**Hand-over after the visit: unmanned patrol vehicle**

The customer is a security firm that guards farmland, solar plants and public sites. At night its guards walk long rounds alone. It wants a battery-electric, four-wheeled unmanned ground vehicle that patrols at walking pace, driven by radio or along a satellite-guided route. It sends live video and frightens off animals and intruders with light and sound.

**What it must do**
- Keep at least 5 km/h on grass and gravel for two hours, then charge overnight.
- Climb 30° banks and 200 mm ledges. All four wheels should still pull with one of them up on such a ledge.
- Pass over 100 mm stones.
- Turn round in a 1.6 m lane between panel rows.
- Aim a searchlight by remote control across the front half-circle.
- Stop for obstacles. A stop button on the vehicle must also halt it on a slope, whatever the software does.

**Limits**
- Gates are 900 mm wide and the trailer bed takes 1,500 mm of length.
- 130 kg at most, ready to patrol.
- 24 V supply, to suit their chargers, and 1,400 W of rated drive power.
- Two towing points at the front. Either one must stand 800 N straight ahead while the wheels are locked.
- One guard must be able to push it when it is dead.
- It lives outdoors in rain, mud and dust, and is hosed down.

**Business**
- 30 a year, with options that differ between sites. Their own mechanics will repair it.
- A middle-priced product: cost matters, but a vehicle stranded in a field costs them more.

We build special vehicles in small series. We have machining, welding, fitting and an electronics bench. Our regular suppliers cover castings, mouldings, composites, forgings, sheet metal, extrusions, gears, springs, printing, circuit boards, heat treatment and coatings.

**Design reasoning**

## What the ground asks

I size for the full 130 kg, a weight of 1,275 N, on 390 mm tyres.

- **30° bank:** 1,275 × sin 30° = 638 N, plus about 55 N of rolling drag, makes 693 N. Shared by four wheels, that is 693 × 0.195 / 4 = 34 N m each. If the two lower wheels did it all, 68 N m each.
- **Hung on a ridge by the middle:** half the weight acts 350 mm away, 638 × 0.35 = 223 N m.
- **One wheel hanging:** 638 N × 345 mm = 220 N m of twist.
- **Handling:** a guard leans on a panel with 200 N, or pulls the open bonnet's edge with 50 N. Batteries see 5 g jolts.

## Keeping four wheels down and turning in the lane

| Choice | Options | Verdict |
|---|---|---|
| Uneven ground | One rigid frame | One wheel on a 200 mm ledge lifts another off the ground |
| | Four sprung arms | Each needs about 200 mm of travel, with its drive following |
| | **Two rigid halves on one lengthwise pivot** | asin(200/690) = 17° does it with one joint |
| Steering | Steered front wheels | At 35° lock, 700/tan 35° = 1.0 m to the middle, so a circle of at least 2.8 m |
| | **Skid steering** | Turns about its middle in 1.43 m |
| Drive | One motor a side, chained to both wheels | The chain would cross the rolling joint |
| | **One geared motor per wheel** | Only cables cross the joint |

The wheelbase is 700 mm and the track 690 mm. Each half has its own body shell, with a 27 mm gap between them.

## The rolling joint

A 35 mm spindle, pinned in the front half, turns in two bronze bushes in the rear half. The motion is slow rocking, so plain bushes suit it. Their centres are about 122 mm apart, and the front one works hardest. If the rear half rests on the ridge, the front half's 638 N hangs 364 mm ahead of that bush, which carries 638 × 486/122 = 2.5 kN, or 2.7 MPa. The spindle has a 20 mm bore and sees 638 × 364/3,760 = 62 MPa.

Rubber buffers 95 mm off the axis meet their strikers at 17°. A hanging wheel loads one with 220/0.095 = 2.3 kN. The 4 mm channel behind it overhangs its bulkhead by 33 mm and sees about 85 MPa.

## Wheel drives

Four 350 W motors make the 1,400 W. Each gives 1.11 N m at 3,000 rpm, through a 9.78:1 reducer and a 9-to-35-tooth chain:

- Ratio 38:1, so 1.11 × 38 × 0.85 = 36 N m rated. At the 43 A limit it is 84 N m.
- 79 rpm, which is 5.8 km/h.
- Turning on the spot can use up all the grip, 0.8 × 319 × 0.195 = 50 N m per wheel, which only the peak covers.
- The 2 N m spring brake holds 2 × 38 = 76 N m, against 31 N m on the bank.

The 20 mm axle runs in two flange bearings with feet 101 mm apart. The wheel's middle lies about 131 mm outside the outer bearing's centre. Three times the static wheel load, 957 N, gives 125 N m and 160 MPa, so I choose 42CrMo4. At 84 N m the key presses on the hub with about 115 MPa, which suits 7075-T6.

Four 62 mm spacer tubes carry each rim. Without them the tyre would run into the chain guard. A jack screw tensions the chain, and a freewheel lever on each reducer lets a guard push the vehicle.

## Batteries low, electronics high

Two 12 V, 35 Ah lead-acid batteries stand between the axle ends, with 4.7 mm to spare each side. At 21 kg they fit the mass limit, so dearer cells are not needed. They hold 840 Wh. Emptied in two hours, lead-acid gives about 70 % of that, which allows 294 W on average.

The drivers sit in a gasketed case above the wheels' spray, and their leads end in keyed plugs. The stop button feeds a separate rail for contactor, bridges and brake coils. Pressing it drops the brakes without software.

The heavy cables cross the joint 80 to 100 mm above its axis in slack bends. They move some 33 mm at full twist.

## Body and searchlight

At 30 a year, moulds for a shell would not pay. Flat and folded 2 mm sheet on a screwed profile frame lets a mechanic change one panel. The searchlight pans 90° each way, and its beam tilts from 18° down to 72° up. Its 0.3 kg, about 75 mm from the tilt axis, needs 0.22 N m of the servo's rated 0.7 N m. It stands 48 mm behind the lid's edge, because the front deck's corner rises to about 650 mm at full twist, above the 602 mm lid.

## Pieces, materials and processes

| Pieces | Material | Process and what it asks |
|---|---|---|
| Tubs, bulkheads, axle boxes, stop rails, trays | S355, 2 to 4 mm | Laser-cut, folded, welded in a jig, powder coated |
| Pivot housing and sleeve | S355 | Turned; bored after welding |
| Spindle, axles | 42CrMo4 | Turned, ground, zinc plated |
| Pivot bushes | Phosphor bronze | Turned, groove broached |
| Hubs | Aluminium 7075-T6 | Turned, broached, drilled, anodised |
| Wheel sprockets | Wear steel 450 HB | Laser-cut |
| Skin, bonnet, lid, floor | Aluminium 5052-H32 | Laser-cut, folded, coated; inner bend radius equals thickness |
| 20 posts, beams and rails | Aluminium 6063-T6 profile | Sawn, drilled, most ends tapped M5 |
| Nose stays, motor plates, battery straps | S355 | Laser-cut, folded where needed |
| Chain guards, searchlight base | PA12 | Printed, no tooling |
| Handle | Stainless 304 | Bent rod |
| Seals, pads | Foam | Cut from sheet |

Bought: tyres, split rims, motors with brake and encoder, chains, bearings, batteries, lamps, horn, cameras, laser scanner, navigation unit, servos, hinges, gas springs, connectors and fasteners.

## Building and repairing it

1. Weld and coat both half-frames, press in the bushes and join the halves on the spindle.
2. Screw on the posts, then fit motors and outer bearings. Push in each axle with its hub, then slide sleeve, shim and inner bearing on from inside the tub.
3. Fit chains and guards, batteries, the rest of the frame, the floor and the tested electronics case.
4. Screw on the rear shell and lid, then the front shell and bonnet, and bolt on the wheels.

Ten screws free the lid. The rear battery slides out through the tub's end door. The front one also needs the nose plate off, which is the price of the closed nose.

## Check against the brief

- **5 km/h:** met, 5.8 km/h at rated motor speed.
- **Two hours:** to be tested. The average draw must stay under 294 W, and turning costs extra.
- **Overnight charging:** to be tested with their charger.
- **30° bank:** not shown. 36 N m rated against 34 N m is 6 % over, on guessed drag and losses. The lower wheels will pull more than their share, up to 68 N m at 35 A, and above 30 A the driver fuses limit for how long. That time and the motors' heat have to be worked out, then tested, as is grip.
- **200 mm ledge:** missed square on. The wheels' centres are lower, at 195 mm, so friction alone must lift them. The rear pair needs 1,275 × 335/476 = 897 N, pressed to the face by a front pair left with 378 N: a grip of √(897/378) = 1.5, against 0.8. Larger tyres, or climbing askew wheel by wheel, must be worked out. The nose plate leans 22° and ends, with its hatch, 430 − 226 × cos 22° − 2 = 218 mm up. That is 18 mm above the ledge before the tyres sink. A nose reaching down to 178 mm would strike first, with about 175 mm as the limit. The price is a hatch opening only 66 mm high. With two wheels up and two at its face, the ledge's edge lies 51 mm under the line of the axles and the belly 45 mm. That leaves 6 mm before the tyres sink, so even with the short nose it needs the test; the tyres' squash must be worked out first, and the belly raised if need be. The 17° twist just allows one wheel up on it, 690 × sin 17° = 202 mm. Each millimetre a buffer stands too high costs 7 mm of it, so the rails' weld tolerance has to be set.
- **100 mm stones:** to be tested. The belly is at 150 mm, but the chain plates hang to 195 − 83 = 112 mm, so the tyres may sink 12 mm. Past that it needs larger ones.
- **1.6 m lane:** the swept circle is 1.43 m over the stop button. Whether it keeps turning about its middle on grass and gravel is to be tested.
- **Searchlight:** met, 180° of pan.
- **Obstacle stop:** missed for people lying down or standing behind; the rest is to be tested. The laser scans one plane about 580 mm up, so lower obstacles are left to the depth camera. The 602 mm lid also hides what is behind from the laser. Lest it run over someone lying down or standing behind, low safety scanners at nose and tail, set above ledge height and tilted down, must cut the stop button's rail; a guard then has to clear each ledge, bank and patch of tall grass by radio, and stand by whenever it reverses, since no camera looks back. The scanners' mounts, the fields they watch and the release by radio have still to be worked out.
- **Radio and guided driving, video, light and sound:** the units are fitted; to be tested.
- **Stop button on a slope:** brake torque is met, 76 N m against 62 N m even if two wheels hold it all; stopping distance to be tested.
- **900 × 1,500 mm:** met, 800 × 1,287 mm.
- **130 kg:** met by estimate. As drawn it comes to about 114 kg, above the 100 kg design mass, to be weighed.
- **24 V, 1,400 W:** met. Rated current is 4 × 18.4 = 74 A through a 100 A breaker. All four motors at peak could draw up to 172 A, so only briefly.
- **800 N tow:** missed by the eye's ring. The pull runs 22° off the M6 eye's axis, so 742 N stretches it and 300 N levers it over its collar. It sees (742 + 300 × 23/7)/20 = 86 MPa, and a 4 mm steel stay leads the pull into the frame. The eye's 4.6 mm ring bends at 800 × 9.5/π/9.6 = 252 MPa, over the 205 MPa or so at which 304 yields, so a thicker eye must be fitted, then proved by a pull test.
- **Pushing it dead:** missed on a slope. Four levers must be turned; effort on the flat is to be tested. With all four open no brake holds it, and on a 30° bank 638 N drags it away. One grip must hold all four open against springs stronger than their detents, so that letting go brings the brakes back. The springs, and the grip's pull on the levers across the rolling joint, have still to be worked out; whether the brakes catch while it rolls is to be tested.
- **Rain, mud and hosing:** to be tested. The lamps, horn, cameras, laser scanner, antenna, stop button, breaker and charging socket have no IP rating yet; sealed ones must be specified.
- **Middle price:** not costed; two outdoor safety scanners will weigh on it.
- **Site options:** not shown; the buyer has to name them before their mounts and power can be laid out.

The model that follows still has four separate levers and no low scanners. Both hold up its release, as they could hurt people.

design.py (build123d, millimetres) builds the pieces and their assembly, and ends with product, the parts list, where each made piece names the folder of its shop programs. Its other words: bodies: what moves as one, the first standing still; joins: how the copies of a body hold; joints: a tree, each at 0 in the pose drawn; stops: copies that meet at the end of a range; loops: pins that close a linkage; couples: gears, screws, belts and cables; rolls: how it runs on the floor; cables: drawn only; order: each copy with the way it comes from, and how far; show: about six seconds of the product at work; along: threaded on before the wire is fixed; yearly: how many are made in a year; spec: the ratings, loads, sizes and flows of such a product; drives: what moves each axis. Part 1 of 4:

FILE: design.py
"""Four-wheel patrol vehicle with a rolling rigid frame. x points to the tail, y to the right, z up."""
from collections import defaultdict
from contextlib import contextmanager
from math import acos, asin, cos, degrees, hypot, pi, radians, sin, tan

from build123d import *


SIDES = (-1, 1)

# Wheels: 4.00-7 tyres on split rims
AXLE_X, TRACK, TYRE_D, TYRE_W, LUGS = 350, 690, 390, 110, 10
AXLE_Z = TYRE_D / 2
BEAD_D, BEAD_STRETCH, RIM_D, RIM_W, RIM_T, RIM_EYE = 178, 4, 206, 86, 2, 80
WHEEL_PCD, RIM_PCD, RIM_HOLE, VALVE_ANGLE = 110, 134, 14, 22.5

# Skin
SKIN, HALF_W = 2, 380
SKIRT_Z, ARCH_Z, SHOULDER_Z, CHAMFER = 285, 412, 552, 50
LID_Z = SHOULDER_Z + CHAMFER
TAIL_X, TAIL_Z = 590, 335
REAR_ARCH = [(98, SKIRT_Z), (223, ARCH_Z), (460, ARCH_Z), (537, TAIL_Z)]
FRONT_ARCH = [(-235, ARCH_Z), (-109, SKIRT_Z)]
DECK_X, JOINT_X, NOSE_X, NOSE_Z = -27, -418, -647, 429.5
HINGE_X, KNUCKLE_R, HINGE_Y, HINGE_L, LEAF_W, LEAF_T, BONNET_OPEN = -131, 4, 328, 100, 24, 2, 75
HINGE_Z = SHOULDER_Z + KNUCKLE_R
BONNET_SLOPE, NOSE_LEAN, CHEEK_SWEEP, HOOD_SWEEP = 13, 22, 33, 25
NOSE_OUTLINE = [(228, 0), (258, -135), (221, -226)]  # half width, distance down the plate, which ends above a 200 mm ledge
HATCH_OUTLINE, HATCH_OPENING = [(93, -116), (124, -226)], [(68, -140), (87, -206)]
HATCH_SCREWS, STAY_SCREW, EYE_BOLT = [(81, -127), (112, -217)], (167, -70), (147, -146)
STAY_T, STAY_FOOT, EYE_SHANK = 4, -218, 16
CHEEK_OUTLINE = [(268, 429), (211, 309), (188, 309), (68, ARCH_Z), (3, ARCH_Z)]  # forward of the joint, height
CORNER_Z, CORNER_LEG, SEAM_Z, SEAM_LEG, STRAP_W = (404, 317), 26, 448, 22, 22
HOOD_X, HOOD_KNEE_X, HOOD_END_X, HOOD_HALF, HOOD_EAVE, HOOD_WINDOW = -358, -195, -152, 80, 3, 98
HANDLE_X, HANDLE_SPAN, HANDLE_H, HANDLE_D, HANDLE_R = -494, 120, 27, 7, 11
CLIP_X, CLIP_W, CLIP_LEG = -213, 34, 24
RIB_X, RIB_W, RIB_LEG, RIB_T, CROSS_RIB_LEG = (-303, -8), 36, 25, 3, 18
STRUT_TOP, STRUT_FOOT, STRUT_TUBE, STRUT_ROD, BALL_OUT = (-100, 18), (-400, 448), 155, 132, 11  # gas springs, past centre when the bonnet is shut
STRUT_FACE, STRUT_BOLTS, BRACKET_T = HINGE_Y - RIB_W / 2, (255, 280), 3
TAIL_SCREWS, SPARE_HOLES = [(563, 537), (569, 351)], [(188, 501), (384, 501)]
WALL_SCREW_Y, WALL_SCREW_Z, LID_SCREW, LEDGE_W = 345, (320, 520), 16, 24
LEDGE_SCREW_X, LEDGE_SCREW_Y, LAP_W, LID_RIB_X = 14, (105, 315), 26, (28, 562)
FOAM_T, FOAM_GAP, SEAL_W, GABLE_SEAL_L = 6, 4, 18, 68  # foam seals, squeezed by a third
NOTCH_HALF, NOTCH_Z, TAB_X = 115, 395, 45  # the looms' way between the halves

# Frame of 20 x 20 T-slot profile
BAR, BAR_CORE, BAR_TAP = 20, 4.2, 18
BEAM_Z, POST_Y, UPPER_POST_Y = ARCH_Z + BAR / 2, 147, 280
REAR_BEAMS, FRONT_BEAMS, REAR_TOP, FRONT_TOP = (190, 386), (-204, -400), (386, 526), (-79, 518)
RAIL_Z, RAIL_ENDS, RAIL_SCREWS = 364, (-606, -190), (-590, -545)
RAIL_Y = POST_Y + BAR
DIAGONAL_Z, DIAGONAL_T = 312, 3
FLOOR_T, FLOOR_Z, FLOOR_SCREW = 1.5, ARCH_Z + BAR, (200, 449)

# Chassis: two like tubs, sized for the rear one
TUB_T, TUB_X, TUB_HALF, TUB_LIP, BELLY_Z, TUB_Z = 2, (30, 472), 130, 162, 150, 283
BULKHEAD_T, BULKHEAD_X, BRACE_X, BRACE_LEG = 3, (33, 112), 268, 24
LIGHTENING_D, LIGHTENING_AT = 32, (32, -54)  # a bulkhead's two holes, from the pivot's axis
DOOR_SCREWS, DRAIN_D, DRAIN_X, DRAIN_Y = [(455, 180), (455, 255)], 20, (72, 150, 250, 440), 100
BATTERY, BATTERY_X, POLE, PAD_T, PAD_GAP = (196, 131, 165), 370, (75, 38), 6, 4  # U1 size
STRAP_X, STRAP_Y, HOLD_DOWN_W, STRAP_LEG, STRAP_T, TIE_ROD, TRAY_EAR = 400, 80, 30, 12, 2, 190, (24, 20)
POLE_H, BOOT_OUTLET, POLE_FUSE = 9, 5, (30, 2, 20)  # the fuse's reach, tongue and height
BATTERY_Z = BELLY_Z + 2 * TUB_T
COMB_X, COMB_SCREW_X, COMB_Z, COMB_Y, COMB_SLOT = -96, -112, 336, (-48, -16, 16, 48), 12.5

# Roll pivot; pressing closes a bush's bore by 0.05, to 35 H8 on the f7 spindle
PIVOT_Z, TWIST, SPINDLE_D, SPINDLE_FIT, SPINDLE_BORE, SPINDLE_THREAD, SPINDLE_TAIL = 235, 17, 35, 0.05, 20, 30, 23
HOUSING_D, HOUSING_L, SLEEVE_L, PIN_X, PIN_D, NIPPLE_X = 50, 145, 145, -131, 10, 75
BUSH_D, BUSH_PRESS, BUSH_BORE, BUSH_L, BUSH_FLANGE, THRUST_T, END_PLAY = 41, 0.07, 35.08, 28, 3, 8, 0.4
SHOULDER_X = HOUSING_L + 2 * BUSH_FLANGE + END_PLAY
BUSH_FLANGE_D, GREASE_GROOVE, WIPER_W = 66, (3, 18.3), 7  # the groove's width, and its floor from the axis
BUFFER, BUFFER_STUD, BUFFER_Y, STOP_X, STOP_W, STOP_LEG, STOP_T = (40, 15), 23, 95, (-22, 119), 44, 22, 4

# Wheel drive; "out" is the distance from the vehicle's middle plane
CHAIN_PITCH, ROLLER_D, PINION_TEETH, WHEEL_TEETH, CHAIN_CENTRES = 12.7, 7.77, 9, 35, 129  # 420 chain of 44 links
REDUCER, MOTOR_RPM, MOTOR_NM, MOTOR_AMPS = 9.78, 3000, 1.11, 18.4
GEARBOX_D, GEARBOX_L, CAN_D, CAN_L, CAN_OFFSET, CAN_ANGLE = 96, 40, 101, 100, 42, 30
MOTOR_PCD, BRAKE, ENCODER, LEAD_R, LEVER_L = 80, (62, 30), (38, 14), 42, 45
TENSION, JACK_OUT = (-3, 7), 197  # the motor's travel: 7 take up 2.5 % of chain wear
BOX_T, BOX_OUT, BOX_HALF, BOX_Z, PLATE_T = 3, 232, 65, (BELLY_Z, 236, 274), 4
BOX_SEAM, BOX_DRAIN = 0.3, 32  # the weld gap beside the axle box's floor, and the floor's open corners
AXLE_D, AXLE_FIT, AXLE_THREAD, AXLE_END, KEY, KEY_OUT = 20, 0.01, 16, 26, (6, 32), 254
BEARING_BOLTS, BEARING_FOOT, BEARING_RING = 90, 11, (2.3, 33.3)  # UCFL204
INNER_BEARING, OUTER_BEARING = TUB_HALF - TUB_T, BOX_OUT - BOX_T
SPROCKET_OUT, SPROCKET_T, SPROCKET_PCD = 250, 5, 62
HUB_NOSE_D, HUB_SPIGOT_D, HUB_WAIST_D, HUB_D, HUB_WAIST, HUB_FLANGE = 28, 40, 84, 132, 8, 18
HUB_IN = OUTER_BEARING - BEARING_RING[0]
HUB_OUT = SPROCKET_OUT + SPROCKET_T + HUB_WAIST + HUB_FLANGE
AXLE_IN = INNER_BEARING - BEARING_RING[1]
AXLE_L = HUB_OUT - AXLE_IN - 3
SHIM = (28, 0.5)  # 0 to 1 mm are laid in, to suit the welded distance between the bearings
SLEEVE_D, AXLE_SLEEVE_L = 26, OUTER_BEARING - BEARING_RING[1] - INNER_BEARING + BEARING_RING[0] - SHIM[1]
SPACER_D, SPACER_BORE, SPACER_L = 20, 11, TRACK / 2 - RIM_T - HUB_OUT
SPACER_SEAT, SPACER_PRESS, SPACER_PILOT = (15, 3), 0.06, (RIM_HOLE - 0.3, 3.5)
GUARD_R, GUARD_H, GUARD_WALL, GUARD_EARS, EAR_T = (82, 52), 29, 2.5, [(75, 73), (75, -73), (-88, 0)], 6
GUARD_CENTRES = CHAIN_CENTRES + 4

# Lamps, horn and sensors
STROBE, STROBE_SCREWS, REAR_STROBE, FRONT_STROBE = (96, 28, 7), 84, (78, 499), (148, 415)
FOOT, FOOT_PIVOT = (26, 24), 17
LAMP_X, LAMP_Y, HORN_AT, HORN_TILT = -285, 238, (168, -230), 13
CAMERA_X, CAMERA_SCREWS, SCANNER_X, SCANNER_SCREWS, DEPTH_CAMERA_X, DEPTH_SCREWS = 17, 60, -100, 32, -322, 45
ANTENNA_AT = (400, 0)
SERVO, SERVO_FLANGE, SERVO_HOLES, SERVO_OFFSET, HORN_PCD, HORN_TOP = (40, 20, 37), (54.5, 27, 3), (49.5, 10), 10, 14, 46  # standard servo case
PAN_AT, PAN_H, PAN_BASE = (48, 181), 7, (70, 6)  # the base's diameter, and its centre behind the axis
PAN_BEARING, PAN_BEARING_Z, PAN_SHOULDER_D, PAN_FLANGE, HORN_D = (25, 37, 7), 3, 28.5, (44, 1.5), 20  # 6805
CRADLE_Z, CRADLE_FACE, CRADLE_H, TILT_X, TILT_Y, TILT_Z, ARM_HOLE, ARM_SCREWS, SPOT_TILT = 14, -22, 33, 26, 20, 37, 20, (33, 43), 12

# Electrics
CASE_T, CASE_X, CASE_HALF, CASE_H, MOUNT, MOUNT_AT = 1.5, (78, 365), 170, 70, (15, 10), [(122, 155), (305, 145)]
CASE_Z = FLOOR_Z + FLOOR_T + MOUNT[1]
BOARD_T, STANDOFF_H, BOARD_INSET = 1.6, 6, 4.5
DRIVER_BOARD, DRIVER_X, DRIVER_Y, DRIVER_FUSE = (90, 70), 175, (-120, -40, 40, 120), (33.5, 17.5)
BRIDGE_X, GAP_PAD = -14, (30, 52, 5)
CONTROL_BOARD, CONTROL_X = (64, 230), 312
BUS_BAR, BUS_X = (20, 300, 12), (238, 266)
BIG_SOCKET, SMALL_SOCKET, SOCKET_BACK, SOCKET_WINDOW = 25, 16, 16, 38  # threads of the case's sockets
PLUG_LENGTH = {BIG_SOCKET: 62, SMALL_SOCKET: 48}
RISER_X, MOTOR_SOCKETS, MINUS_SOCKET, FRONT_SOCKET = 100, (-125, -75, 75, 125), -25, 25
REAR_SOCKETS, PLUS_SOCKET, REAR_SOCKET_Z, SIDE_SOCKET_X, SIDE_SOCKET_Z = (-68, -36, 0, 36, 68), -135, 46, 324, 41
STOP_AT, BREAKER_AT, SOCKET_AT, CONTACTOR_AT, NAVIGATOR_AT, PLUS_RISER = (-305, 495), (-20, 490), (110, 490), (500, -80), (480, 215), (544, 70)
JUNCTION, JUNCTION_Z, LID_JUNCTION_AT = (120, 70, 36), 440, (250, 90)
FUSE_HOLDER, FUSES_AT = (16, 36, 28), [(440, -185), (505, 45)]  # for the control board and the charger
LID_GROMMETS = [(70, -30), (115, 262), (130, 238), (138, 210), (275, -195)]


# ---------------------------------------------------------------- places

def at(point, axis=(0, 0, 1)):
    """A place with its z along axis."""
    return Location(Plane(point, z_dir=axis))


def twin(place):
    """The same place on the vehicle's other side."""
    p = Plane(place)
    origin, x, z = ((v.X, -v.Y, v.Z) for v in (p.origin, p.x_dir, p.z_dir))
    return Location(Plane(origin, x, z))


def pair(*spots):
    return [p for spot in spots for p in (spot, twin(spot))]


def under(place, depth):
    """On the far side of a stack of that depth, facing away from it: where the nut of a screw sits."""
    return place * Pos(0, 0, -depth) * Rot(180, 0, 0)


def ring(pcd, count, start=0):
    return [(pcd / 2 * cos(radians(start + 360 * k / count)), pcd / 2 * sin(radians(start + 360 * k / count))) for k in range(count)]


def mirrored(half):
    """A whole outline from its half at +x."""
    return [*half, *((-x, y) for x, y in reversed(half))]


def corner(a, b, z):
    """The line where two inner faces meet, at height z; x runs along the first face."""
    line = a.intersect(b)
    point = line.position + line.direction * ((z - line.position.Z) / line.direction.Z)
    return Location(Plane(point, b.z_dir - a.z_dir * a.z_dir.dot(b.z_dir), a.z_dir))


def strap_screws(place, angle, leg):
    """The heads of a corner strap's two screws, outside the skin."""
    return [under(place * Pos(leg, 0, 0), SKIN), under(place * Rot(0, angle, 0) * Pos(-leg, 0, 0), SKIN)]


def bonnet_z(x, depth=0):
    """Height of the bonnet's top face, or of a face that far under it."""
    return HINGE_Z + (x - HINGE_X) * tan(radians(BONNET_SLOPE)) - (KNUCKLE_R + depth) / cos(radians(BONNET_SLOPE))


HINGE = Pos(HINGE_X, 0, HINGE_Z)
BONNET = HINGE * Rot(0, -BONNET_SLOPE, 0) * Pos(0, 0, -KNUCKLE_R)  # on its top face
NOSE = Plane((NOSE_X, 0, NOSE_Z), (0, -1, 0), (-cos(radians(NOSE_LEAN)), 0, -sin(radians(NOSE_LEAN))))  # inner face, z outward
CHEEK = Plane((JOINT_X, -HALF_W, 0), (-cos(radians(CHEEK_SWEEP)), sin(radians(CHEEK_SWEEP)), 0), (sin(radians(CHEEK_SWEEP)), cos(radians(CHEEK_SWEEP)), 0))  # outer face, z inward
SIDE = Plane.XZ.offset(HALF_W - SKIN)  # inner face of the left sides, z outward
CORNER_ANGLE = degrees(acos(-NOSE.z_dir.dot(CHEEK.z_dir)))
CORNERS = [corner(-NOSE, CHEEK.offset(SKIN), z) for z in CORNER_Z]
SEAM = corner(CHEEK.offset(SKIN), -SIDE, SEAM_Z)
CORNER_SCREWS = [strap_screws(c, CORNER_ANGLE, CORNER_LEG) for c in CORNERS]
SEAM_SCREWS = strap_screws(SEAM, CHEEK_SWEEP, SEAM_LEG)
SLOPE = Pos(0, -HALF_W, SHOULDER_Z) * Rot(45, 0, 0)  # the lower edge of the lid's left chamfer
CHAMFER_SCREW = SLOPE * Pos(REAR_TOP[0], LID_SCREW, 0)
DECK_SCREW = (FRONT_TOP[0], HALF_W - 22)
CAN = (CHAIN_CENTRES + CAN_OFFSET * cos(radians(CAN_ANGLE)), CAN_OFFSET * sin(radians(CAN_ANGLE)))
HINGE_HOLES = [(16, side * 35) for side in SIDES]
LEDGE = Rot(-TWIST, 0, 0) * Pos(0, BUFFER_Y, -BUFFER[1]) * Rot(180, 0, 0)  # the stop rails' backs, about the pivot's axis
STRIKER = Pos(0, BUFFER_Y, 0) * Rot(0, 0, 180)


# ---------------------------------------------------------------- sheet metal features

CLEAR = {3: 3.4, 4: 4.5, 5: 5.5, 6: 6.6, 8: 9, 10: 11}  # clearance holes
CLINCH = {4: 5.4, 5: 6.4}  # holes for self-clinching nuts
STANDOFF_HOLE, WELD_NUT_HOLE, GROMMET_HOLE, BIG_GROMMET_HOLE = {3: 4.2, 4: 7.1}, 8, 15, 18
ON_FLOOR = (Align.CENTER, Align.CENTER, Align.MIN)


def flat(plane, points):
    """Points in the plane's own x and y; those given in space are dropped onto it."""
    return [p if len(tuple(p)) == 2 else tuple(plane.to_local_coords(Vector(p)))[:2] for p in points]


def plate(plane, outline, t, holes=(), windows=()):
    """A flat of sheet on the plane. holes: (diameter, centres); windows: outlines."""
    with BuildSketch(plane) as blank:
        Polygon(*flat(plane, outline), align=None)
        for d, centres in holes:
            with Locations(*flat(plane, centres)):
                Circle(d / 2, mode=Mode.SUBTRACT)
        for window in windows:
            with BuildSketch(mode=Mode.SUBTRACT) as opening:
                Polygon(*flat(plane, window), align=None)
                fillet(opening.vertices(), 1)
    extrude(blank.sketch, t, dir=plane.z_dir)


def fold(plane, a, b, angle, t):
    """A bend of inner radius t along the edge a-b, which has the sheet on its right; a positive angle folds up. Gives the flange's plane: x along the edge, y outward."""
    start, end = (plane.from_local_coords(p) for p in (a, b))
    edge, lift = Plane(start, end - start, plane.z_dir), 2 * t if angle > 0 else -t
    section = Face(Wire.make_polygon([start, end, end + edge.z_dir * t, start + edge.z_dir * t]))
    revolve(section, Axis(start + edge.z_dir * lift, edge.x_dir * (1 if angle > 0 else -1)), abs(angle))
    return Plane(edge.location * Pos(0, 0, lift) * Rot(angle, 0, 0) * Pos(0, 0, -lift))


def flange(plane, a, b, angle, t, length, holes=(), windows=(), ears=0):
    """A bend and its flat, which may overhang the bend's ends by ears."""
    leg, width = fold(plane, a, b, angle, t), (Vector(b) - Vector(a)).length
    plate(leg, rectangle(-ears, 0, width + ears, length), t, holes, windows)
    return leg


def channel(ends, width, leg, t, holes=(), leg_holes=()):
    """A U along x, its back on z = 0."""
    edge = width / 2 - 2 * t
    with BuildPart() as part:
        plate(Plane.XY, rectangle(ends[0], -edge, ends[1], edge), t, holes)
        for side in SIDES:
            flange(Plane.XY, *[(x, side * edge) for x in ends][::side], 90, t, leg - 2 * t, leg_holes)
    return part.part


def rectangle(x0, y0, x1, y1):
    return [(x0, y0), (x1, y0), (x1, y1), (x0, y1)]


def setback(angle, t):
    """From a bend's outer corner to where its radius starts."""
    return 2 * t * tan(radians(abs(angle)) / 2)


def turned(profile):
    """A body of revolution about z from (radius, z) points."""
    with BuildSketch(Plane.XZ) as section:
        Polygon(*profile, align=None)
    revolve(section.sketch, Axis.Z)


def bore(d, plane, centres, depth):
    """Holes into the plane, along its -z."""
    with BuildSketch(plane) as holes:
        with Locations(*centres):
            Circle(d / 2)
    extrude(holes.sketch, -depth, mode=Mode.SUBTRACT)


def tapped(d, pitch, plane, centres, depth):
    """The same holes as a list of threads."""
    return [{"male": False, "d": d, "pitch": pitch, "from": tuple(plane.from_local_coords((*c, 0))), "to": tuple(plane.from_local_coords((*c, -depth)))} for c in centres]


# ---------------------------------------------------------------- rear shell

def strobe_holes(centre):
    return [(CLEAR[3], [(centre[0] + side * STROBE_SCREWS / 2, centre[1]) for side in SIDES]), (8, [centre])]


WALL_TOP, WALL_FOOT = LID_Z - SKIN - FOAM_GAP - 2 * SKIN, TUB_Z + 2 * SKIN
LEDGE_HALF, GABLE_HALF = HALF_W - CHAMFER - 2 * SKIN, HALF_W - 3 * SKIN
GABLE = [(GABLE_HALF, WALL_TOP - GABLE_HALF + LEDGE_HALF), (LEDGE_HALF, WALL_TOP)]
CORNER_TOP = GABLE[0][1] - 2 * SKIN  # where the upright flanges end under the gables' ledges


def make_rear_side_left():
    """Its top edge is folded in under the lid's chamfer, which sheds the rain over the lap."""
    front, top, knee = 3 * SKIN, SHOULDER_Z - SKIN, SHOULDER_Z - SKIN / cos(radians(45)) - setback(45, SKIN)
    lap = [(TAIL_X - LEDGE_W, top), (TAIL_X - LEDGE_W, knee), (LEDGE_W, knee), (LEDGE_W, top)]
    with BuildPart() as side:
        screws = [*((x, BEAM_Z) for x in REAR_BEAMS), REAR_TOP, *TAIL_SCREWS]
        outline = [(front, SKIRT_Z), *REAR_ARCH, (TAIL_X, TAIL_Z), (TAIL_X, top), *lap, (0, top), (0, CORNER_TOP + SKIN), (front, CORNER_TOP + SKIN)]
        plate(Plane.XZ, outline, SKIN, [(CLEAR[5], screws), (3, SPARE_HOLES), *strobe_holes(REAR_STROBE)])
        flange(Plane.XZ, (front, SKIRT_Z), (front, CORNER_TOP), -90, SKIN, 44, [(CLINCH[5], [(0, HALF_W - SKIN - WALL_SCREW_Y, z) for z in WALL_SCREW_Z])])
        flange(Plane.XZ, (LEDGE_W + 3, knee), (TAIL_X - LEDGE_W - 3, knee), -45, SKIN, LAP_W, [(CLINCH[5], [CHAMFER_SCREW.position + (0, HALF_W - SKIN, 0)])])
    return side.part


def make_rear_side_right():
    with BuildPart() as side:
        add(mirror(make_rear_side_left(), Plane.XZ, mode=Mode.PRIVATE))
    return side.part


def ledges(angle):
    """The seals' seats along a gable's top and slopes; the top one takes the standoffs that the lid is screwed down on."""
    (y, z), half, leg = GABLE[0], LEDGE_HALF - 1, LEDGE_W - 2 * SKIN
    standoffs = [(half + side * offset, LEDGE_SCREW_X - 2 * SKIN) for side in SIDES for offset in LEDGE_SCREW_Y]
    flange(Plane.YZ, (-half, WALL_TOP), (half, WALL_TOP), angle, SKIN, leg, [(STANDOFF_HOLE[4], standoffs)])
    for side in SIDES:
        flange(Plane.YZ, *[(side * (LEDGE_HALF + 1), WALL_TOP - 1), (side * y, z)][::side], angle, SKIN, leg)


def make_front_wall():
    with BuildPart() as wall:
        screws = [(side * y, z) for side in SIDES for y, z in (*((WALL_SCREW_Y, z) for z in WALL_SCREW_Z), FLOOR_SCREW)]
        plate(Plane.YZ, mirrored([(NOTCH_HALF, NOTCH_Z), (NOTCH_HALF, WALL_FOOT), (HALF_W - SKIN, WALL_FOOT), (HALF_W - SKIN, CORNER_TOP), *GABLE]), SKIN, [(CLEAR[5], screws)])
        ledges(90)
        for y in (-POST_Y, POST_Y):
            flange(Plane.YZ, (y + 15, WALL_FOOT), (y - 15, WALL_FOOT), 90, SKIN, TAB_X + 8, [(CLINCH[5], [(TAB_X, y, 0)])])
    return wall.part


BREAKER_SCREWS = [(BREAKER_AT[0] + side * 32, BREAKER_AT[1]) for side in SIDES]


def make_tail():
    edge, top = GABLE_HALF, CORNER_TOP
    with BuildPart() as tail:
        holes = [(CLEAR[5], [(side * FLOOR_SCREW[0], FLOOR_SCREW[1]) for side in SIDES] + BREAKER_SCREWS), (22.5, [STOP_AT, SOCKET_AT])]
        window = rectangle(BREAKER_AT[0] - 23, BREAKER_AT[1] - 18, BREAKER_AT[0] + 23, BREAKER_AT[1] + 18)
        plate(Plane.YZ, mirrored([(edge, TAIL_Z), *GABLE]), SKIN, holes, [window])
        ledges(-90)
        nuts = [(CLINCH[5], [(x - TAIL_X + SKIN, 0, z) for x, z in TAIL_SCREWS])]
        for side in SIDES:
            leg = fold(Plane.YZ, *[(side * edge, z) for z in (TAIL_Z, top)][::-side], -90, SKIN)
            plate(leg, [(x, 0, z) for x, z in rectangle(-SKIN - 34, TAIL_Z, -SKIN, TAIL_SCREWS[0][1] + 8)], SKIN, nuts)
    return tail.part


PAN_SCREWS = [(PAN_AT[0] + x, PAN_AT[1] + y) for x, y in ring(HORN_PCD, 4)]
LID_JUNCTION_SCREWS = [(LID_JUNCTION_AT[0], LID_JUNCTION_AT[1] + side * 50) for side in SIDES]
ledge_screws = lambda x: [(x, side * y) for side in SIDES for y in LEDGE_SCREW_Y]
LEDGE_SCREWS = [*ledge_screws(LEDGE_SCREW_X), *ledge_screws(TAIL_X - LEDGE_SCREW_X)]


def make_lid():
    edge = HALF_W - CHAMFER - setback(45, SKIN)
    with BuildPart() as lid:
        small = [*PAN_SCREWS, *((CAMERA_X, side * CAMERA_SCREWS / 2) for side in SIDES)]
        plate(Plane.XY, rectangle(0, -edge, TAIL_X, edge), SKIN, [(CLEAR[3], small), (CLEAR[4], LID_JUNCTION_SCREWS + LEDGE_SCREWS), (CLEAR[6], [HORN_AT]), (GROMMET_HOLE, LID_GROMMETS), (12.5, [ANTENNA_AT])])
        slope = CHAMFER / cos(radians(45)) - setback(45, SKIN)
        flange(Plane.XY, (0, edge), (TAIL_X, edge), -45, SKIN, slope, [(CLEAR[5], [(REAR_TOP[0], slope - LID_SCREW)])])
        flange(Plane.XY, (TAIL_X, -edge), (0, -edge), -45, SKIN, slope, [(CLEAR[5], [(TAIL_X - REAR_TOP[0], slope - LID_SCREW)])])
    return lid.part


def make_lid_rib():
    """Runs from ledge to ledge under the horn's foot."""
    return channel(LID_RIB_X, RIB_W, CROSS_RIB_LEG, SKIN, [(CLEAR[6], [(HORN_AT[0], 0)])])


def make_lid_seal():
    """Closed-cell strip, with holes for the standoffs and for the heads of the camera's screws."""
    half = HALF_W - CHAMFER - 1
    with BuildPart() as seal:
        plate(Plane.XY, rectangle(-SEAL_W / 2, -half, SEAL_W / 2, half), FOAM_T, [(7.5, ledge_screws(0)), (6, [(CAMERA_X - LEDGE_SCREW_X, side * CAMERA_SCREWS / 2) for side in SIDES])])
    return seal.part


def make_gable_seal():
    with BuildPart() as seal:
        Box(SEAL_W, GABLE_SEAL_L, FOAM_T, align=ON_FLOOR)
    return seal.part


def make_deck_bracket():
    """Clamped between a beam's end and the side panel; its flange carries a clinch nut."""
    top, nut = SHOULDER_Z - 3 * SKIN - FRONT_TOP[1], HALF_W - 3 * SKIN - DECK_SCREW[1]
    with BuildPart() as bracket:
        plate(Plane.XY, rectangle(-STRAP_W / 2, -BAR / 2, STRAP_W / 2, top), SKIN, [(CLEAR[5], [(0, 0)])])
        flange(Plane.XY, (-STRAP_W / 2, top), (STRAP_W / 2, top), 90, SKIN, nut + 10, [(CLINCH[5], [(STRAP_W / 2, nut)])])
    return bracket.part


# ---------------------------------------------------------------- front shell

def make_front_side():
    front, crease = JOINT_X + 3, HINGE_X + (SHOULDER_Z - SKIN - bonnet_z(HINGE_X, SKIN)) / tan(radians(BONNET_SLOPE))
    with BuildPart() as side:
        outline = [(front, ARCH_Z), *FRONT_ARCH, (DECK_X, SKIRT_Z), (DECK_X, SHOULDER_Z - SKIN), (crease, SHOULDER_Z - SKIN), (front, bonnet_z(front, SKIN))]
        plate(Plane.XY, outline, SKIN, [(CLEAR[5], [*((x, BEAM_Z) for x in FRONT_BEAMS), FRONT_TOP, *flat(SIDE, [SEAM_SCREWS[1].position])])])
    return side.part


def make_cheek():
    with BuildPart() as cheek:
        screws = flat(CHEEK, [SEAM_SCREWS[0].position, *(heads[1].position for heads in CORNER_SCREWS)])
        plate(Plane.XY, [*CHEEK_OUTLINE, (CHEEK_OUTLINE[-1][0], round(bonnet_z(JOINT_X, SKIN)) - 2)], SKIN, [(CLEAR[5], screws), *strobe_holes(FRONT_STROBE)])
    return cheek.part


def make_nose_plate():
    with BuildPart() as nose:
        screws = mirrored([STAY_SCREW, *flat(NOSE, [heads[0].position for heads in CORNER_SCREWS])])
        plate(Plane.XY, mirrored(NOSE_OUTLINE), SKIN, [(CLEAR[5], screws), (CLEAR[6], mirrored([EYE_BOLT])), (CLINCH[5], mirrored(HATCH_SCREWS))], [mirrored(HATCH_OPENING)])
    return nose.part


def make_hatch():
    with BuildPart() as hatch:
        plate(Plane.XY, mirrored(HATCH_OUTLINE), SKIN, [(CLEAR[5], mirrored(HATCH_SCREWS))])
    return hatch.part


def make_nose_stay_left():
    """Leads a towing eye's pull into the rail, and backs the nose plate down to its lower edge."""
    face, edge, top, inner = NOSE.offset(-STAY_T), RAIL_Y + BAR / 2 - STAY_T, STAY_SCREW[1] + 16, EYE_BOLT[0] - 15
    length, rear = top - STAY_FOOT, RAIL_SCREWS[1] + 12
    with BuildPart() as stay:
        plate(face, [(edge - 16, STAY_FOOT), (edge, STAY_FOOT), (edge, top), (edge - 16, top), (inner, EYE_BOLT[1] + 25), (inner, EYE_BOLT[1] - 25)], STAY_T, [(5, [STAY_SCREW]), (CLEAR[6], [EYE_BOLT])])
        web = fold(face, (edge, top), (edge, STAY_FOOT), -90, STAY_T)
        outline = [(0, 0), (length, 0), (length, 14), (104, 26), (rear, 0, RAIL_Z - BAR / 2), (rear, 0, RAIL_Z + BAR / 2 + 4), (0, 14)]
        plate(web, outline, STAY_T, [(CLEAR[5], [(x, 0, RAIL_Z) for x in RAIL_SCREWS])])
    return stay.part


def make_nose_stay_right():
    with BuildPart() as stay:
        add(mirror(make_nose_stay_left(), Plane.XZ, mode=Mode.PRIVATE))
    return stay.part


def strap(angle, leg):
    back = setback(angle, SKIN)
    with BuildPart() as part:
        plate(Plane.XY, rectangle(back, -STRAP_W / 2, leg + 10, STRAP_W / 2), SKIN, [(CLINCH[5], [(leg, 0)])])
        flange(Plane.XY, (back, -STRAP_W / 2), (back, STRAP_W / 2), angle, SKIN, leg + 10 - back, [(CLINCH[5], [(STRAP_W / 2, leg - back)])])
    return part.part


def make_corner_strap():
    return strap(CORNER_ANGLE, CORNER_LEG)


def make_seam_strap():
    return strap(CHEEK_SWEEP, SEAM_LEG)


JUNCTION_SCREWS = [(side * 50, JUNCTION_Z) for side in SIDES]


def make_deck():
    """The flat behind the bonnet, folded down as the front shell's rear wall."""
    top, edge, half = Plane.XY.offset(SHOULDER_Z - SKIN), DECK_X - 2 * SKIN, HALF_W - SKIN
    with BuildPart() as deck:
        hinges = [(HINGE_X + x, side * HINGE_Y + y) for side in SIDES for x, y in HINGE_HOLES]
        holes = [(CLEAR[4], hinges), (CLEAR[5], [(DECK_SCREW[0], side * DECK_SCREW[1]) for side in SIDES]), (CLEAR[3], [(SCANNER_X, side * SCANNER_SCREWS / 2) for side in SIDES]), (10, [(SCANNER_X - 10, 0)])]
        plate(top, rectangle(HINGE_X + 1, -HALF_W, edge, HALF_W), SKIN, holes)
        wall = fold(top, (edge, half), (edge, -half), -90, SKIN)
        outline = mirrored([(half, SHOULDER_Z - 2 * SKIN), (half, WALL_FOOT), (NOTCH_HALF, WALL_FOOT), (NOTCH_HALF, NOTCH_Z)])
        plate(wall, [(0, y, z) for y, z in outline], SKIN, [(CLEAR[4], [(0, y, z) for y, z in JUNCTION_SCREWS])])
        for y in (-POST_Y, POST_Y):
            flange(wall, *flat(wall, [(0, y + 15, WALL_FOOT), (0, y - 15, WALL_FOOT)]), -90, SKIN, TAB_X + DECK_X + 8, [(CLINCH[5], [(-TAB_X, y, 0)])])
    return deck.part


BONNET_GROMMETS = [(LAMP_X + 45, -LAMP_Y), (LAMP_X + 45, LAMP_Y), (-125, 0)]


def make_bonnet():
    along = lambda x: round((x - BONNET.position.X) / cos(radians(BONNET_SLOPE)))
    nose = along(NOSE_X + 1)
    with BuildPart() as bonnet:
        half = [(-2, HALF_W), (along(JOINT_X), HALF_W), (nose, NOSE_OUTLINE[0][0] + 3)]
        hinges = [(-x, side * HINGE_Y + y) for side in SIDES for x, y in HINGE_HOLES]
        holes = [(CLEAR[4], hinges + [(HANDLE_X, side * HANDLE_SPAN / 2) for side in SIDES]), (CLEAR[6], [(LAMP_X, side * LAMP_Y) for side in SIDES]), (GROMMET_HOLE, BONNET_GROMMETS)]
        plate(Plane.XY.offset(-SKIN), [*half, *((x, -y) for x, y in reversed(half))], SKIN, holes)
    return bonnet.part


HOOD_KNEE_Y = HOOD_HALF + (HOOD_KNEE_X - HOOD_X) * tan(radians(HOOD_SWEEP))


def make_hood_wall():
    """Five facets that stand on the sloping bonnet, with a window in the front three."""
    face, top = Plane.YZ.offset(HOOD_X), SHOULDER_Z - SKIN
    edge, low, knee = HOOD_HALF - setback(90 - HOOD_SWEEP, SKIN), bonnet_z(HOOD_X + 2 * SKIN), bonnet_z(HOOD_KNEE_X + SKIN)
    length = (HOOD_KNEE_X - HOOD_X) / cos(radians(HOOD_SWEEP)) - setback(90 - HOOD_SWEEP, SKIN) - setback(HOOD_SWEEP, SKIN)
    rise, tail = (knee - low) / length, HOOD_END_X - HOOD_KNEE_X
    with BuildPart() as wall:
        plate(face, rectangle(-edge, low, edge, top), SKIN, windows=[rectangle(9 - edge, low + 8, edge - 9, top - 4)])
        for side in SIDES:
            x = lambda z: z - low if side < 0 else top - z
            cheek = fold(face, *[(side * edge, z) for z in (low, top)][::-side], 90 - HOOD_SWEEP, SKIN)
            window = [(x(low + 8 + 9 * rise), 9), (x(top - 4), 9), (x(top - 4), 9 + HOOD_WINDOW), (x(low + 8 + (9 + HOOD_WINDOW) * rise), 9 + HOOD_WINDOW)]
            plate(cheek, [(x(low), 0), (x(top), 0), (x(top), length), (x(knee), length)], SKIN, windows=[window])
            end = fold(cheek, *[(x(z), length) for z in (knee, top)][::-side], HOOD_SWEEP, SKIN)
            plate(end, [(HOOD_KNEE_X + setback(HOOD_SWEEP, SKIN), 0, z) for z in (top, knee)] + [(HOOD_KNEE_X + tail, 0, z) for z in (bonnet_z(HOOD_END_X), top)], SKIN)
    return wall.part


def make_hood_roof():
    with BuildPart() as roof:
        half = [(HOOD_X - HOOD_EAVE, HOOD_HALF + HOOD_EAVE), (HOOD_KNEE_X, round(HOOD_KNEE_Y) + HOOD_EAVE), (HINGE_X - 8, round(HOOD_KNEE_Y) + HOOD_EAVE)]
        plate(Plane.XY, [*half, *((x, -y) for x, y in reversed(half))], SKIN, [(CLEAR[3], [(DEPTH_CAMERA_X, side * DEPTH_SCREWS / 2) for side in SIDES])])
    return roof.part


def make_bonnet_clip():
    """Reaches down over the side panel and keeps the shut bonnet from swaying."""
    with BuildPart() as clip:
        plate(Plane.XY, rectangle(-CLIP_W / 2, 0, CLIP_W / 2, CLIP_LEG), SKIN)
        flange(Plane.XY, (CLIP_W / 2, 0), (-CLIP_W / 2, 0), -90, SKIN, CLIP_LEG - SKIN)
    return clip.part


def make_bonnet_rib():
    """Leads the bonnet's load into a hinge and a gas spring."""
    return channel(RIB_X, RIB_W, RIB_LEG, RIB_T, leg_holes=[(CLEAR[6], [(STRUT_TOP[0], 0, STRUT_TOP[1] - SKIN)])])


def make_cross_rib():
    """Ties the two ribs together and backs the head lamps' feet."""
    return channel((-STRUT_FACE, STRUT_FACE), RIB_W, CROSS_RIB_LEG, SKIN, [(CLEAR[6], mirrored([(LAMP_Y, 0)]))])


def make_strut_bracket():
    """Stands on the foremost beam; y = 0 is the face that a ball stud bears on."""
    rise = STRUT_FOOT[1] - FLOOR_Z - 2 * BRACKET_T
    with BuildPart() as bracket:
        plate(Plane.XY, rectangle(-BAR / 2, STRUT_BOLTS[0] - STRUT_FACE - 10, BAR / 2, -BRACKET_T), BRACKET_T, [(CLEAR[5], [(0, y - STRUT_FACE) for y in STRUT_BOLTS])])
        leg = fold(Plane.XY, (-BAR / 2, -BRACKET_T), (BAR / 2, -BRACKET_T), 90, BRACKET_T)
        plate(leg, [(0, 0), (BAR, 0), (BAR, rise + 4), (BAR - 6, rise + 10), (6, rise + 10), (0, rise + 4)], BRACKET_T, [(CLEAR[6], [(BAR / 2, rise)])])
    return bracket.part


def ball_socket():
    """An end of a gas spring, open toward +x."""
    Sphere(7.5)
    turned(rectangle(0, 5, 5, 18))
    Sphere(5.03, mode=Mode.SUBTRACT)
    bore(8.4, Plane.YZ.offset(8), [(0, 0)], 8)


def make_gas_spring_tube():
    with BuildPart() as tube:
        ball_socket()
        turned([(0, 18), (7.5, 18), (7.5, STRUT_TUBE), (3.03, STRUT_TUBE), (3.03, STRUT_TUBE - 12), (6.25, STRUT_TUBE - 12), (6.25, 24), (0, 24)])
    return tube.part


def make_gas_spring_rod():
    with BuildPart() as rod:
        ball_socket()
        turned([(0, 18), (3, 18), (3, STRUT_ROD), (6.22, STRUT_ROD), (6.22, STRUT_ROD + 6), (0, STRUT_ROD + 6)])
    return rod.part


def make_ball_stud():
    """DIN 71803 C10, on its collar's face."""
    with BuildPart() as stud:
        turned([*shank(6, 12), (3, BALL_OUT - 3), (0, BALL_OUT - 3)])
        hexagon(10, 0, 3)
        with Locations((0, 0, BALL_OUT)):
            Sphere(5)
    return stud.part


HANDLE_TAP = 8


def make_handle():
    with BuildPart() as handle:
        with BuildLine(Plane.YZ) as path:
            FilletPolyline((-HANDLE_SPAN / 2, 0), (-HANDLE_SPAN / 2, HANDLE_H), (HANDLE_SPAN / 2, HANDLE_H), (HANDLE_SPAN / 2, 0), radius=HANDLE_R)
        with BuildSketch():
            with Locations((0, -HANDLE_SPAN / 2)):
                Circle(HANDLE_D / 2)
        sweep(path=path.line)
        bore(4, Plane.YX, [(side * HANDLE_SPAN / 2, 0) for side in SIDES], HANDLE_TAP)
    return handle.part


def make_hinge_base():
    """Fixed half of a torque hinge, about its pin."""
    with BuildPart() as base:
        plate(Plane.XY.offset(-KNUCKLE_R), rectangle(KNUCKLE_R + 1, -HINGE_L / 2, LEAF_W, HINGE_L / 2), LEAF_T, [(CLEAR[4], HINGE_HOLES)])
        plate(Plane.XY.offset(-KNUCKLE_R), rectangle(1, -24.8, KNUCKLE_R + 1, 24.8), LEAF_T)
        Cylinder(KNUCKLE_R - 0.2, 49.6, rotation=(90, 0, 0))
        Cylinder(2, HINGE_L, rotation=(90, 0, 0))
    return base.part


def make_hinge_leaf():
    with BuildPart() as leaf:
        plate(Plane.XY.offset(-KNUCKLE_R), rectangle(-LEAF_W, -HINGE_L / 2, -KNUCKLE_R - 1, HINGE_L / 2), LEAF_T, [(CLEAR[4], [(-x, y) for x, y in HINGE_HOLES])])
        for side in SIDES:
            plate(Plane.XY.offset(-KNUCKLE_R), rectangle(-KNUCKLE_R - 1, side * 25, -1, side * HINGE_L / 2), LEAF_T)
            with Locations((0, side * 37.5, 0)):
                Cylinder(KNUCKLE_R - 0.2, 25, rotation=(90, 0, 0))
        Cylinder(2.02, HINGE_L, rotation=(90, 0, 0), mode=Mode.SUBTRACT)
    return leaf.part


def make_eye_bolt():
    with BuildPart() as eye:
        turned([*shank(6, EYE_SHANK), (7, 0), (7, 2.5), (4, 7), (0, 7)])
        with Locations((0, 0, 16)):
            Torus(9.5, 2.3, rotation=(0, 90, 0))
    return eye.part


# ---------------------------------------------------------------- wheels

CARCASS = [(103.2, RIM_W / 2), (118, 49), (138, 51), (158, 44), (172, 26), (177, 0)]  # radius, half width
TYRE_ROOM = [(104, 33), (136, 44), (160, 32), (169, 0)]
TYRE_BEAD = [(103.2, RIM_W / 2), (103.2, RIM_W / 2 - RIM_T), (94, 39), (BEAD_D / 2, 35), ((BEAD_D - BEAD_STRETCH) / 2, 34), ((BEAD_D - BEAD_STRETCH) / 2, 27), TYRE_ROOM[0]]
LUG_PATH = [(0, -9, 195, 172), (4, 5, 195, 172), (10, 20, 193, 169), (15, 35, 190, 162), (18, 46, 186, 141), (19, TYRE_W / 2, 181, 166)]  # angle, across, tip and root radius


def make_tyre():
    """4.00-7 with curved, staggered traction lugs and small shoulder blocks between them."""
    across = lambda half: [*half, *((r, -w) for r, w in reversed(half[:-1]))]
    with BuildPart() as lug:
        for angle, z, tip, root in LUG_PATH:
            with BuildSketch(Plane.XY.offset(z).rotated((0, 0, angle))):
                flank = min(tip - root, 26) * 0.55
                Polygon((root, -7 - flank), (tip, -7), (tip, 7), (root, 7 + flank), align=None)
        loft(ruled=True)
        with Locations(Rot(0, 0, LUG_PATH[-1][0] - 180 / LUGS) * Pos(149, 0, 47) * Rot(0, 20, 0)):
            Box(18, 14, 6)
    with BuildPart() as tyre:
        with BuildSketch(Plane.XZ):
            with BuildLine():
                Spline(*across(CARCASS))
                Spline(*across(TYRE_ROOM))
                for side in SIDES:
                    Polyline(*((r, side * w) for r, w in TYRE_BEAD))
            make_face()
        revolve(axis=Axis.Z)
        with PolarLocations(0, LUGS):
            add(lug.part)
        with PolarLocations(0, LUGS, 180 / LUGS):
            add(mirror(lug.part, Plane.XY, mode=Mode.PRIVATE))
    return tyre.part


def make_inner_rim():
    """One pressed half of a 7 inch split rim, on its parting face."""
    bead, lip = BEAD_D / 2, RIM_W / 2
    with BuildPart() as rim:
        with BuildSketch(Plane.XZ) as section:
            Polygon((RIM_EYE / 2, 0), (79, 0), (84, 23), (bead, 26), (bead, 35), (94, 39), (RIM_D / 2, lip - RIM_T), (RIM_D / 2, lip), (93, 41), (bead - RIM_T, 36), (bead - RIM_T, 27), (82, 24), (77.4, RIM_T), (RIM_EYE / 2, RIM_T), align=None)
            fillet([v for v in section.vertices() if (round(v.X), round(v.Y)) in ((93, 41), (87, 36), (87, 27), (82, 24), (77, 2))], 2)
        revolve(axis=Axis.Z)
        bore(RIM_HOLE, Plane.XY.offset(RIM_T), ring(WHEEL_PCD, 4), RIM_T)
        bore(CLEAR[8], Plane.XY.offset(RIM_T), ring(RIM_PCD, 4, 45), RIM_T)
    return rim.part


def make_outer_rim():
    with BuildPart() as rim:
        add(make_inner_rim())
        # The valve belongs to the inner tube, and stands in a hole of this half, where an air chuck reaches it
        with Locations(Rot(0, 0, VALVE_ANGLE) * Pos(81.5, 0, 17) * Rot(0, -50, 0)):
            Cylinder(4, 34, align=ON_FLOOR)
    return rim.part


# ---------------------------------------------------------------- lamps, horn and sensors

def make_strobe():
    length, width, height = STROBE
    with BuildPart() as base:
        with BuildSketch() as outline:
            Rectangle(length, width)
            chamfer(outline.vertices(), 6)
        extrude(amount=height - 3)
        with BuildSketch(Plane.XY.offset(height - 3)):
            RectangleRounded(length - 22, width - 1, 5)
        extrude(amount=3, taper=10)
        bore(CLEAR[3], Plane.XY.offset(height), [(side * STROBE_SCREWS / 2, 0) for side in SIDES], height)
    return base.part


def make_strobe_lens():
    with BuildPart() as lens:
        with BuildSketch():
            RectangleRounded(STROBE[0] - 26, STROBE[1] - 6, 5)
        extrude(amount=3, taper=15)
        with Locations((0, 0, 3)), GridLocations(16, 0, 4, 1):
            Cone(6.5, 4, 2, align=ON_FLOOR)
    return lens.part


def make_lamp_foot():
    """Carries a head lamp or the horn between its two ears."""
    inside, length = FOOT
    with BuildPart() as foot:
        edge = inside / 2 - SKIN
        plate(Plane.XY, rectangle(-length / 2, -edge, length / 2, edge), SKIN, [(CLEAR[6], [(0, 0)])])
        for side in SIDES:
            ear, rise = fold(Plane.XY, (-side * length / 2, side * edge), (side * length / 2, side * edge), 90, SKIN), FOOT_PIVOT - 2 * SKIN
            plate(ear, [(0, 0), (length, 0), (length, rise + 1), (length - 6, rise + 8), (6, rise + 8), (0, rise + 1)], SKIN, [(CLEAR[5], [(length / 2, rise)])])
    return foot.part


LAMP_FACE, LAMP_LENSES = Plane.YZ.offset(-30).shift_origin((-30, 0, 26)), [(-13, 0), (13, 0)]


def make_head_lamp():
    """Twin-lens LED lamp, about its pivot; it shines toward -x."""
    with BuildPart() as lamp:
        with BuildSketch(LAMP_FACE):
            RectangleRounded(60, 34, 5)
            with GridLocations(76, 0, 2, 1):
                Circle(10, mode=Mode.SUBTRACT)
        extrude(amount=22)
        with BuildSketch(LAMP_FACE.offset(22)):
            RectangleRounded(52, 27, 4)
        extrude(amount=20)
        with Locations(LAMP_FACE.offset(42)), GridLocations(0, 7, 1, 2):
            Box(60, 3, 16, mode=Mode.SUBTRACT)
        with BuildSketch(Plane.XZ):
            Circle(7)
            Rectangle(14, 14, align=(Align.CENTER, Align.MIN))
            Circle(CLEAR[5] / 2, mode=Mode.SUBTRACT)
        extrude(amount=FOOT[0] / 2, both=True)
        bore(22, LAMP_FACE.offset(4), LAMP_LENSES, 4)
        bore(3.5, LAMP_FACE.offset(1.5), mirrored([(25, 12.5), (25, -12.5)]), 1.5)
    return lamp.part


def make_head_lamp_lens():
    with BuildPart() as lens:
        turned([(0, 0), (11, 0), (11, 2), (8, 3.4), (4, 4), (0, 4)])
    return lens.part


HORN_AXIS = Plane.YZ.shift_origin((0, 0, 47)).offset(-104)  # the mouth, z to the rear


def make_horn():
    """Re-entrant siren horn with its driver, about its pivot."""
    def mouth(width, height, ends):
        with BuildSketch() as shape:
            with BuildLine():
                for side in SIDES:
                    ThreePointArc((-width / 2, side * ends / 2), (0, side * height / 2), (width / 2, side * ends / 2))
                    ThreePointArc((side * width / 2, -ends / 2), (side * (width / 2 + 2), 0), (side * width / 2, ends / 2))
            make_face()
            fillet(shape.vertices(), 6)
        return shape.sketch

    rows = [(0, 162, 80, 50), (22, 134, 78, 50), (55, 102, 76, 50), (108, 68, 70, 44)]
    outside = [HORN_AXIS.offset(z) * mouth(w, h, e) for z, w, h, e in rows]
    inside = [HORN_AXIS.offset(z) * mouth(w - 6, h - 6, e - 4) for z, w, h, e in rows[:3]]
    with BuildPart() as horn:
        loft(outside)
        loft(inside, mode=Mode.SUBTRACT)
        with Locations(HORN_AXIS.offset(6)):
            Cone(16, 24, 52, align=ON_FLOOR)
        bore(12, HORN_AXIS.offset(8), [(0, 0)], 2)
        for z, radius in ((104, 38), (116, 43), (152, 43), (166, 34)):
            with BuildSketch(HORN_AXIS.offset(z)):
                RegularPolygon(radius, 12, rotation=15)
        loft(ruled=True)
        with BuildSketch(Plane.XZ):
            Circle(8)
            Polygon((-8, 0), (8, 0), (4, 18), (-36, 18), align=None)
            Circle(CLEAR[5] / 2, mode=Mode.SUBTRACT)
        extrude(amount=FOOT[0] / 2, both=True)
    return horn.part


CAMERA_FACE, CAMERA_LAMPS = Plane.YZ.offset(-11).shift_origin((-11, 0, 24)), [(-35, 0), (35, 0)]
CAMERA_TAPS = (Plane.YX, [(side * CAMERA_SCREWS / 2, 0) for side in SIDES], 6)


def make_camera():
    """Driving camera between two lamps."""
    with BuildPart() as camera:
        with BuildSketch(CAMERA_FACE):
            Polygon(*mirrored([(52, -24), (52, 10), (41, 22)]), align=None)
        extrude(amount=17)
        with Locations(CAMERA_FACE):
            Box(38, 60, 8, mode=Mode.SUBTRACT)
            Cylinder(9, 5, align=ON_FLOOR)
        bore(11, CAMERA_FACE.offset(2), [(0, 0)], 2)
        bore(22, CAMERA_FACE.offset(4), CAMERA_LAMPS, 4)
        bore(3, *CAMERA_TAPS)
    return camera.part


DEPTH_TAPS = (Plane.XY, [(0, side * DEPTH_SCREWS / 2) for side in SIDES], 5)


def make_depth_camera():
    """Hangs under the hood's roof and looks out of its front window."""
    with BuildPart() as camera:
        with BuildSketch(Plane.YZ):
            with Locations((0, -12.5)):
                RectangleRounded(90, 25, 8)
        extrude(amount=12.5, both=True)
        bore(11, Plane.YZ.offset(-11), [(y, -14) for y in (-32, -12, 18, 33)], 1.5)
        bore(3, *DEPTH_TAPS)
    return camera.part


SCANNER_TAPS = (Plane.YX, [(side * SCANNER_SCREWS / 2, 0) for side in SIDES], 6)


def make_scanner():
    with BuildPart() as scanner:
        with BuildSketch():
            RectangleRounded(44, 44, 5)
        extrude(amount=20)
        turned([(0, 20), (21.5, 20), (21.5, 33.5), (20, 35), (0, 35)])
        bore(3, *SCANNER_TAPS)
    return scanner.part


def make_antenna():
    with BuildPart() as antenna:
        turned([(0, -12), (6, -12), (6, 0), (35, 0), (35, 6), (28, 13), (12, 15), (0, 15)])
    return antenna.part


# ---------------------------------------------------------------- spotlight and its pan and tilt mount

SERVO_SCREWS = [(SERVO_OFFSET + a * SERVO_HOLES[0] / 2, b * SERVO_HOLES[1] / 2) for a in SIDES for b in SIDES]
IDLER_TAP, HORN_TAPS = (Plane.YX, [(0, 0)], 5), (Plane.XY.offset(HORN_TOP), ring(HORN_PCD, 4), 3)

def make_servo():
    """Its base on z = 0, the output on the z axis."""
    span, height, thick = SERVO_FLANGE
    with BuildPart() as servo:
        with BuildSketch():
            with Locations((SERVO_OFFSET, 0)):
                RectangleRounded(*SERVO[:2], 1.5)
        extrude(amount=SERVO[2])
        plate(Plane.XY.offset(height), rectangle(SERVO_OFFSET - span / 2, -9.5, SERVO_OFFSET + span / 2, 9.5), thick, [(CLEAR[3], SERVO_SCREWS)])
        with Locations((0, 0, SERVO[2])):
            Cylinder(7, 3, align=ON_FLOOR)
        bore(6, Plane.XY.offset(SERVO[2] + 3), [(0, 0)], 10)
        bore(3, *IDLER_TAP)
    return servo.part


def make_servo_output():
    """The splined shaft with its disc horn."""
    with BuildPart() as output:
        turned([(0, 30.1), (2.97, 30.1), (2.97, 40.2), (4.5, 40.2), (4.5, HORN_TOP - 3), (HORN_D / 2, HORN_TOP - 3), (HORN_D / 2, HORN_TOP), (0, HORN_TOP)])
        bore(3, *HORN_TAPS)
    return output.part


PAN_RECESS = HORN_D + 0.2


def make_pan_foot():
    """Holds the pan servo's horn in its recess, and carries the bearing that takes the head's weight and jolts."""
    seat, rim, top = (PAN_BEARING[0] + 0.01) / 2, PAN_FLANGE[0] / 2, PAN_BEARING_Z + PAN_BEARING[2]
    shoulder, recess = PAN_SHOULDER_D / 2, PAN_RECESS / 2
    with BuildPart() as foot:
        turned([(0, 0), (rim - 0.3, 0), (rim, 0.3), (rim, PAN_FLANGE[1]), (shoulder, PAN_FLANGE[1]), (shoulder, PAN_BEARING_Z), (seat, PAN_BEARING_Z), (seat, top - 0.5), (seat - 0.5, top),
                (recess, top), (recess, PAN_H), (0, PAN_H)])
        bore(CLEAR[3], Plane.XY.offset(PAN_H), ring(HORN_PCD, 4), PAN_H)
    return foot.part


def make_pan_bearing_inner():
    with BuildPart() as inner:
        turned(tube_profile(28.8, PAN_BEARING[0], PAN_BEARING[2], 0.3))
    return inner.part


def make_pan_bearing_outer():
    with BuildPart() as outer:
        turned(tube_profile(PAN_BEARING[1], 29.3, PAN_BEARING[2], 0.3))
    return outer.part


# In the cradle's frame, whose origin is the floor of the pan foot's recess:
PAN_SERVO = Pos(0, 0, HORN_TOP) * Rot(180, 0, 0)
TILT_SERVO = Location(Plane((TILT_X, TILT_Y, TILT_Z), (-1, 0, 0), (0, 1, 0)))
BASE_SCREWS, INSERT = [(-10, 22), (22, 22)], (4, 5)
BASE_INSERTS = [*SERVO_SCREWS, *BASE_SCREWS]


def make_pan_base():
    """Turns with the cradle on the bearing's outer ring, which is bonded into it against a lip; the epoxy fills the print's scatter."""
    low, seat, lip = PAN_BEARING_Z - PAN_H, PAN_BEARING[1] / 2 + 0.15, PAN_BEARING_Z + PAN_BEARING[2] - PAN_H
    with BuildPart() as base:
        with Locations((PAN_BASE[1], 0, low)):
            Cylinder(PAN_BASE[0] / 2, CRADLE_Z - low, align=ON_FLOOR)
        chamfer(base.faces().sort_by(Axis.Z)[0].edges(), 3)
        with BuildSketch(Plane.XZ):
            Polygon((0, low), (seat + 0.5, low), (seat, low + 0.5), (seat, lip), (seat - 2, lip), (seat - 2, lip + 2), (0, lip + 2), align=None)
        revolve(axis=Axis.Z, mode=Mode.SUBTRACT)
        with BuildSketch(Plane.XY.offset(lip + 2)):
            with Locations((SERVO_OFFSET, 0)):
                RectangleRounded(SERVO[0] + 1, SERVO[1] + 1, 1)
        extrude(amount=CRADLE_Z, mode=Mode.SUBTRACT)
        bore(INSERT[0], Plane.XY.offset(CRADLE_Z), BASE_INSERTS, INSERT[1] + 2)
    return base.part


def make_cradle():
    """Carries both servos behind a perforated face."""
    base, front, rear, near, far = Plane.XY.offset(CRADLE_Z), CRADLE_FACE, TILT_X + 20, -15, TILT_Y + SERVO_FLANGE[1] - 2 * SKIN
    window = lambda servo, z: [(servo * Pos(SERVO_OFFSET + a * (SERVO[0] / 2 + 0.5), b * (SERVO[1] / 2 + 0.5), z)).position for a, b in rectangle(-1, -1, 1, 1)]
    screws = lambda servo: [(servo * Pos(x, y, 0)).position for x, y in SERVO_SCREWS]
    with BuildPart() as cradle:
        plate(base, rectangle(front, near, rear, far), SKIN, [(CLEAR[3], BASE_INSERTS)], [window(PAN_SERVO, 0)])
        face = fold(base, (front, near), (front, far - 3), 90, SKIN)
        height = CRADLE_H - 2 * SKIN
        plate(face, [(0, 0), (far - 3 - near, 0), (far - 3 - near, 2), (76, 2), (76, height), (0, height)], SKIN, [(12, [(59, 15)]), (7, [(39, 15), (24, 15)]), (2.5, [(x, 15 + side * 8) for x in (24, 31.5, 39) for side in SIDES])])
        side = fold(base, (front + 5, far), (rear, far), 90, SKIN)
        plate(side, rectangle(0, 0, rear - front - 5, TILT_Z + SERVO[1] / 2 + 3 - CRADLE_Z - 2 * SKIN), SKIN, [(CLEAR[3], screws(TILT_SERVO))], [window(TILT_SERVO, 0)])
    return cradle.part


def make_tilt_arm():
    with BuildPart() as arm:
        with BuildSketch():
            Circle(11)
            with Locations((0, ARM_SCREWS[1] / 2 + 3)):
                RectangleRounded(16, ARM_SCREWS[1] + 6, 4)
            Circle(3.15, mode=Mode.SUBTRACT)
            with Locations(*ring(HORN_PCD, 4)):
                Circle(CLEAR[3] / 2, mode=Mode.SUBTRACT)
            with Locations(*((0, y) for y in (ARM_HOLE, *ARM_SCREWS))):
                Circle(CLEAR[4] / 2, mode=Mode.SUBTRACT)
        extrude(amount=SKIN)
    return arm.part


IDLER_GAP, IDLER_D, IDLER_HEAD = 2, 6, (10, 1.5)
IDLER_L = IDLER_GAP + SKIN + 0.3


def make_idler_bush():
    with BuildPart() as bush:
        turned([(CLEAR[3] / 2, 0), (IDLER_D / 2 - 0.3, 0), (IDLER_D / 2, 0.3), (IDLER_D / 2, IDLER_L), (IDLER_HEAD[0] / 2, IDLER_L), (IDLER_HEAD[0] / 2, IDLER_L + IDLER_HEAD[1]), (CLEAR[3] / 2, IDLER_L + IDLER_HEAD[1])])
    return bush.part


SPOT_W, SPOT_DEPTH = HORN_TOP + IDLER_GAP, 41
SPOT_FACE = Plane(Pos(-28, 0, 72) * Rot(0, SPOT_TILT, 0) * Plane.YZ.location)
SPOT_LENSES, BEZEL_SCREWS = [(a * 15.5, b * 15.5) for a in SIDES for b in SIDES], ring(62, 4)
SPOT_TAPS = [(Plane((0, side * SPOT_W / 2, 0), (0, 0, 1), (0, side, 0)), [(z, 0) for z in ARM_SCREWS], 10) for side in SIDES]
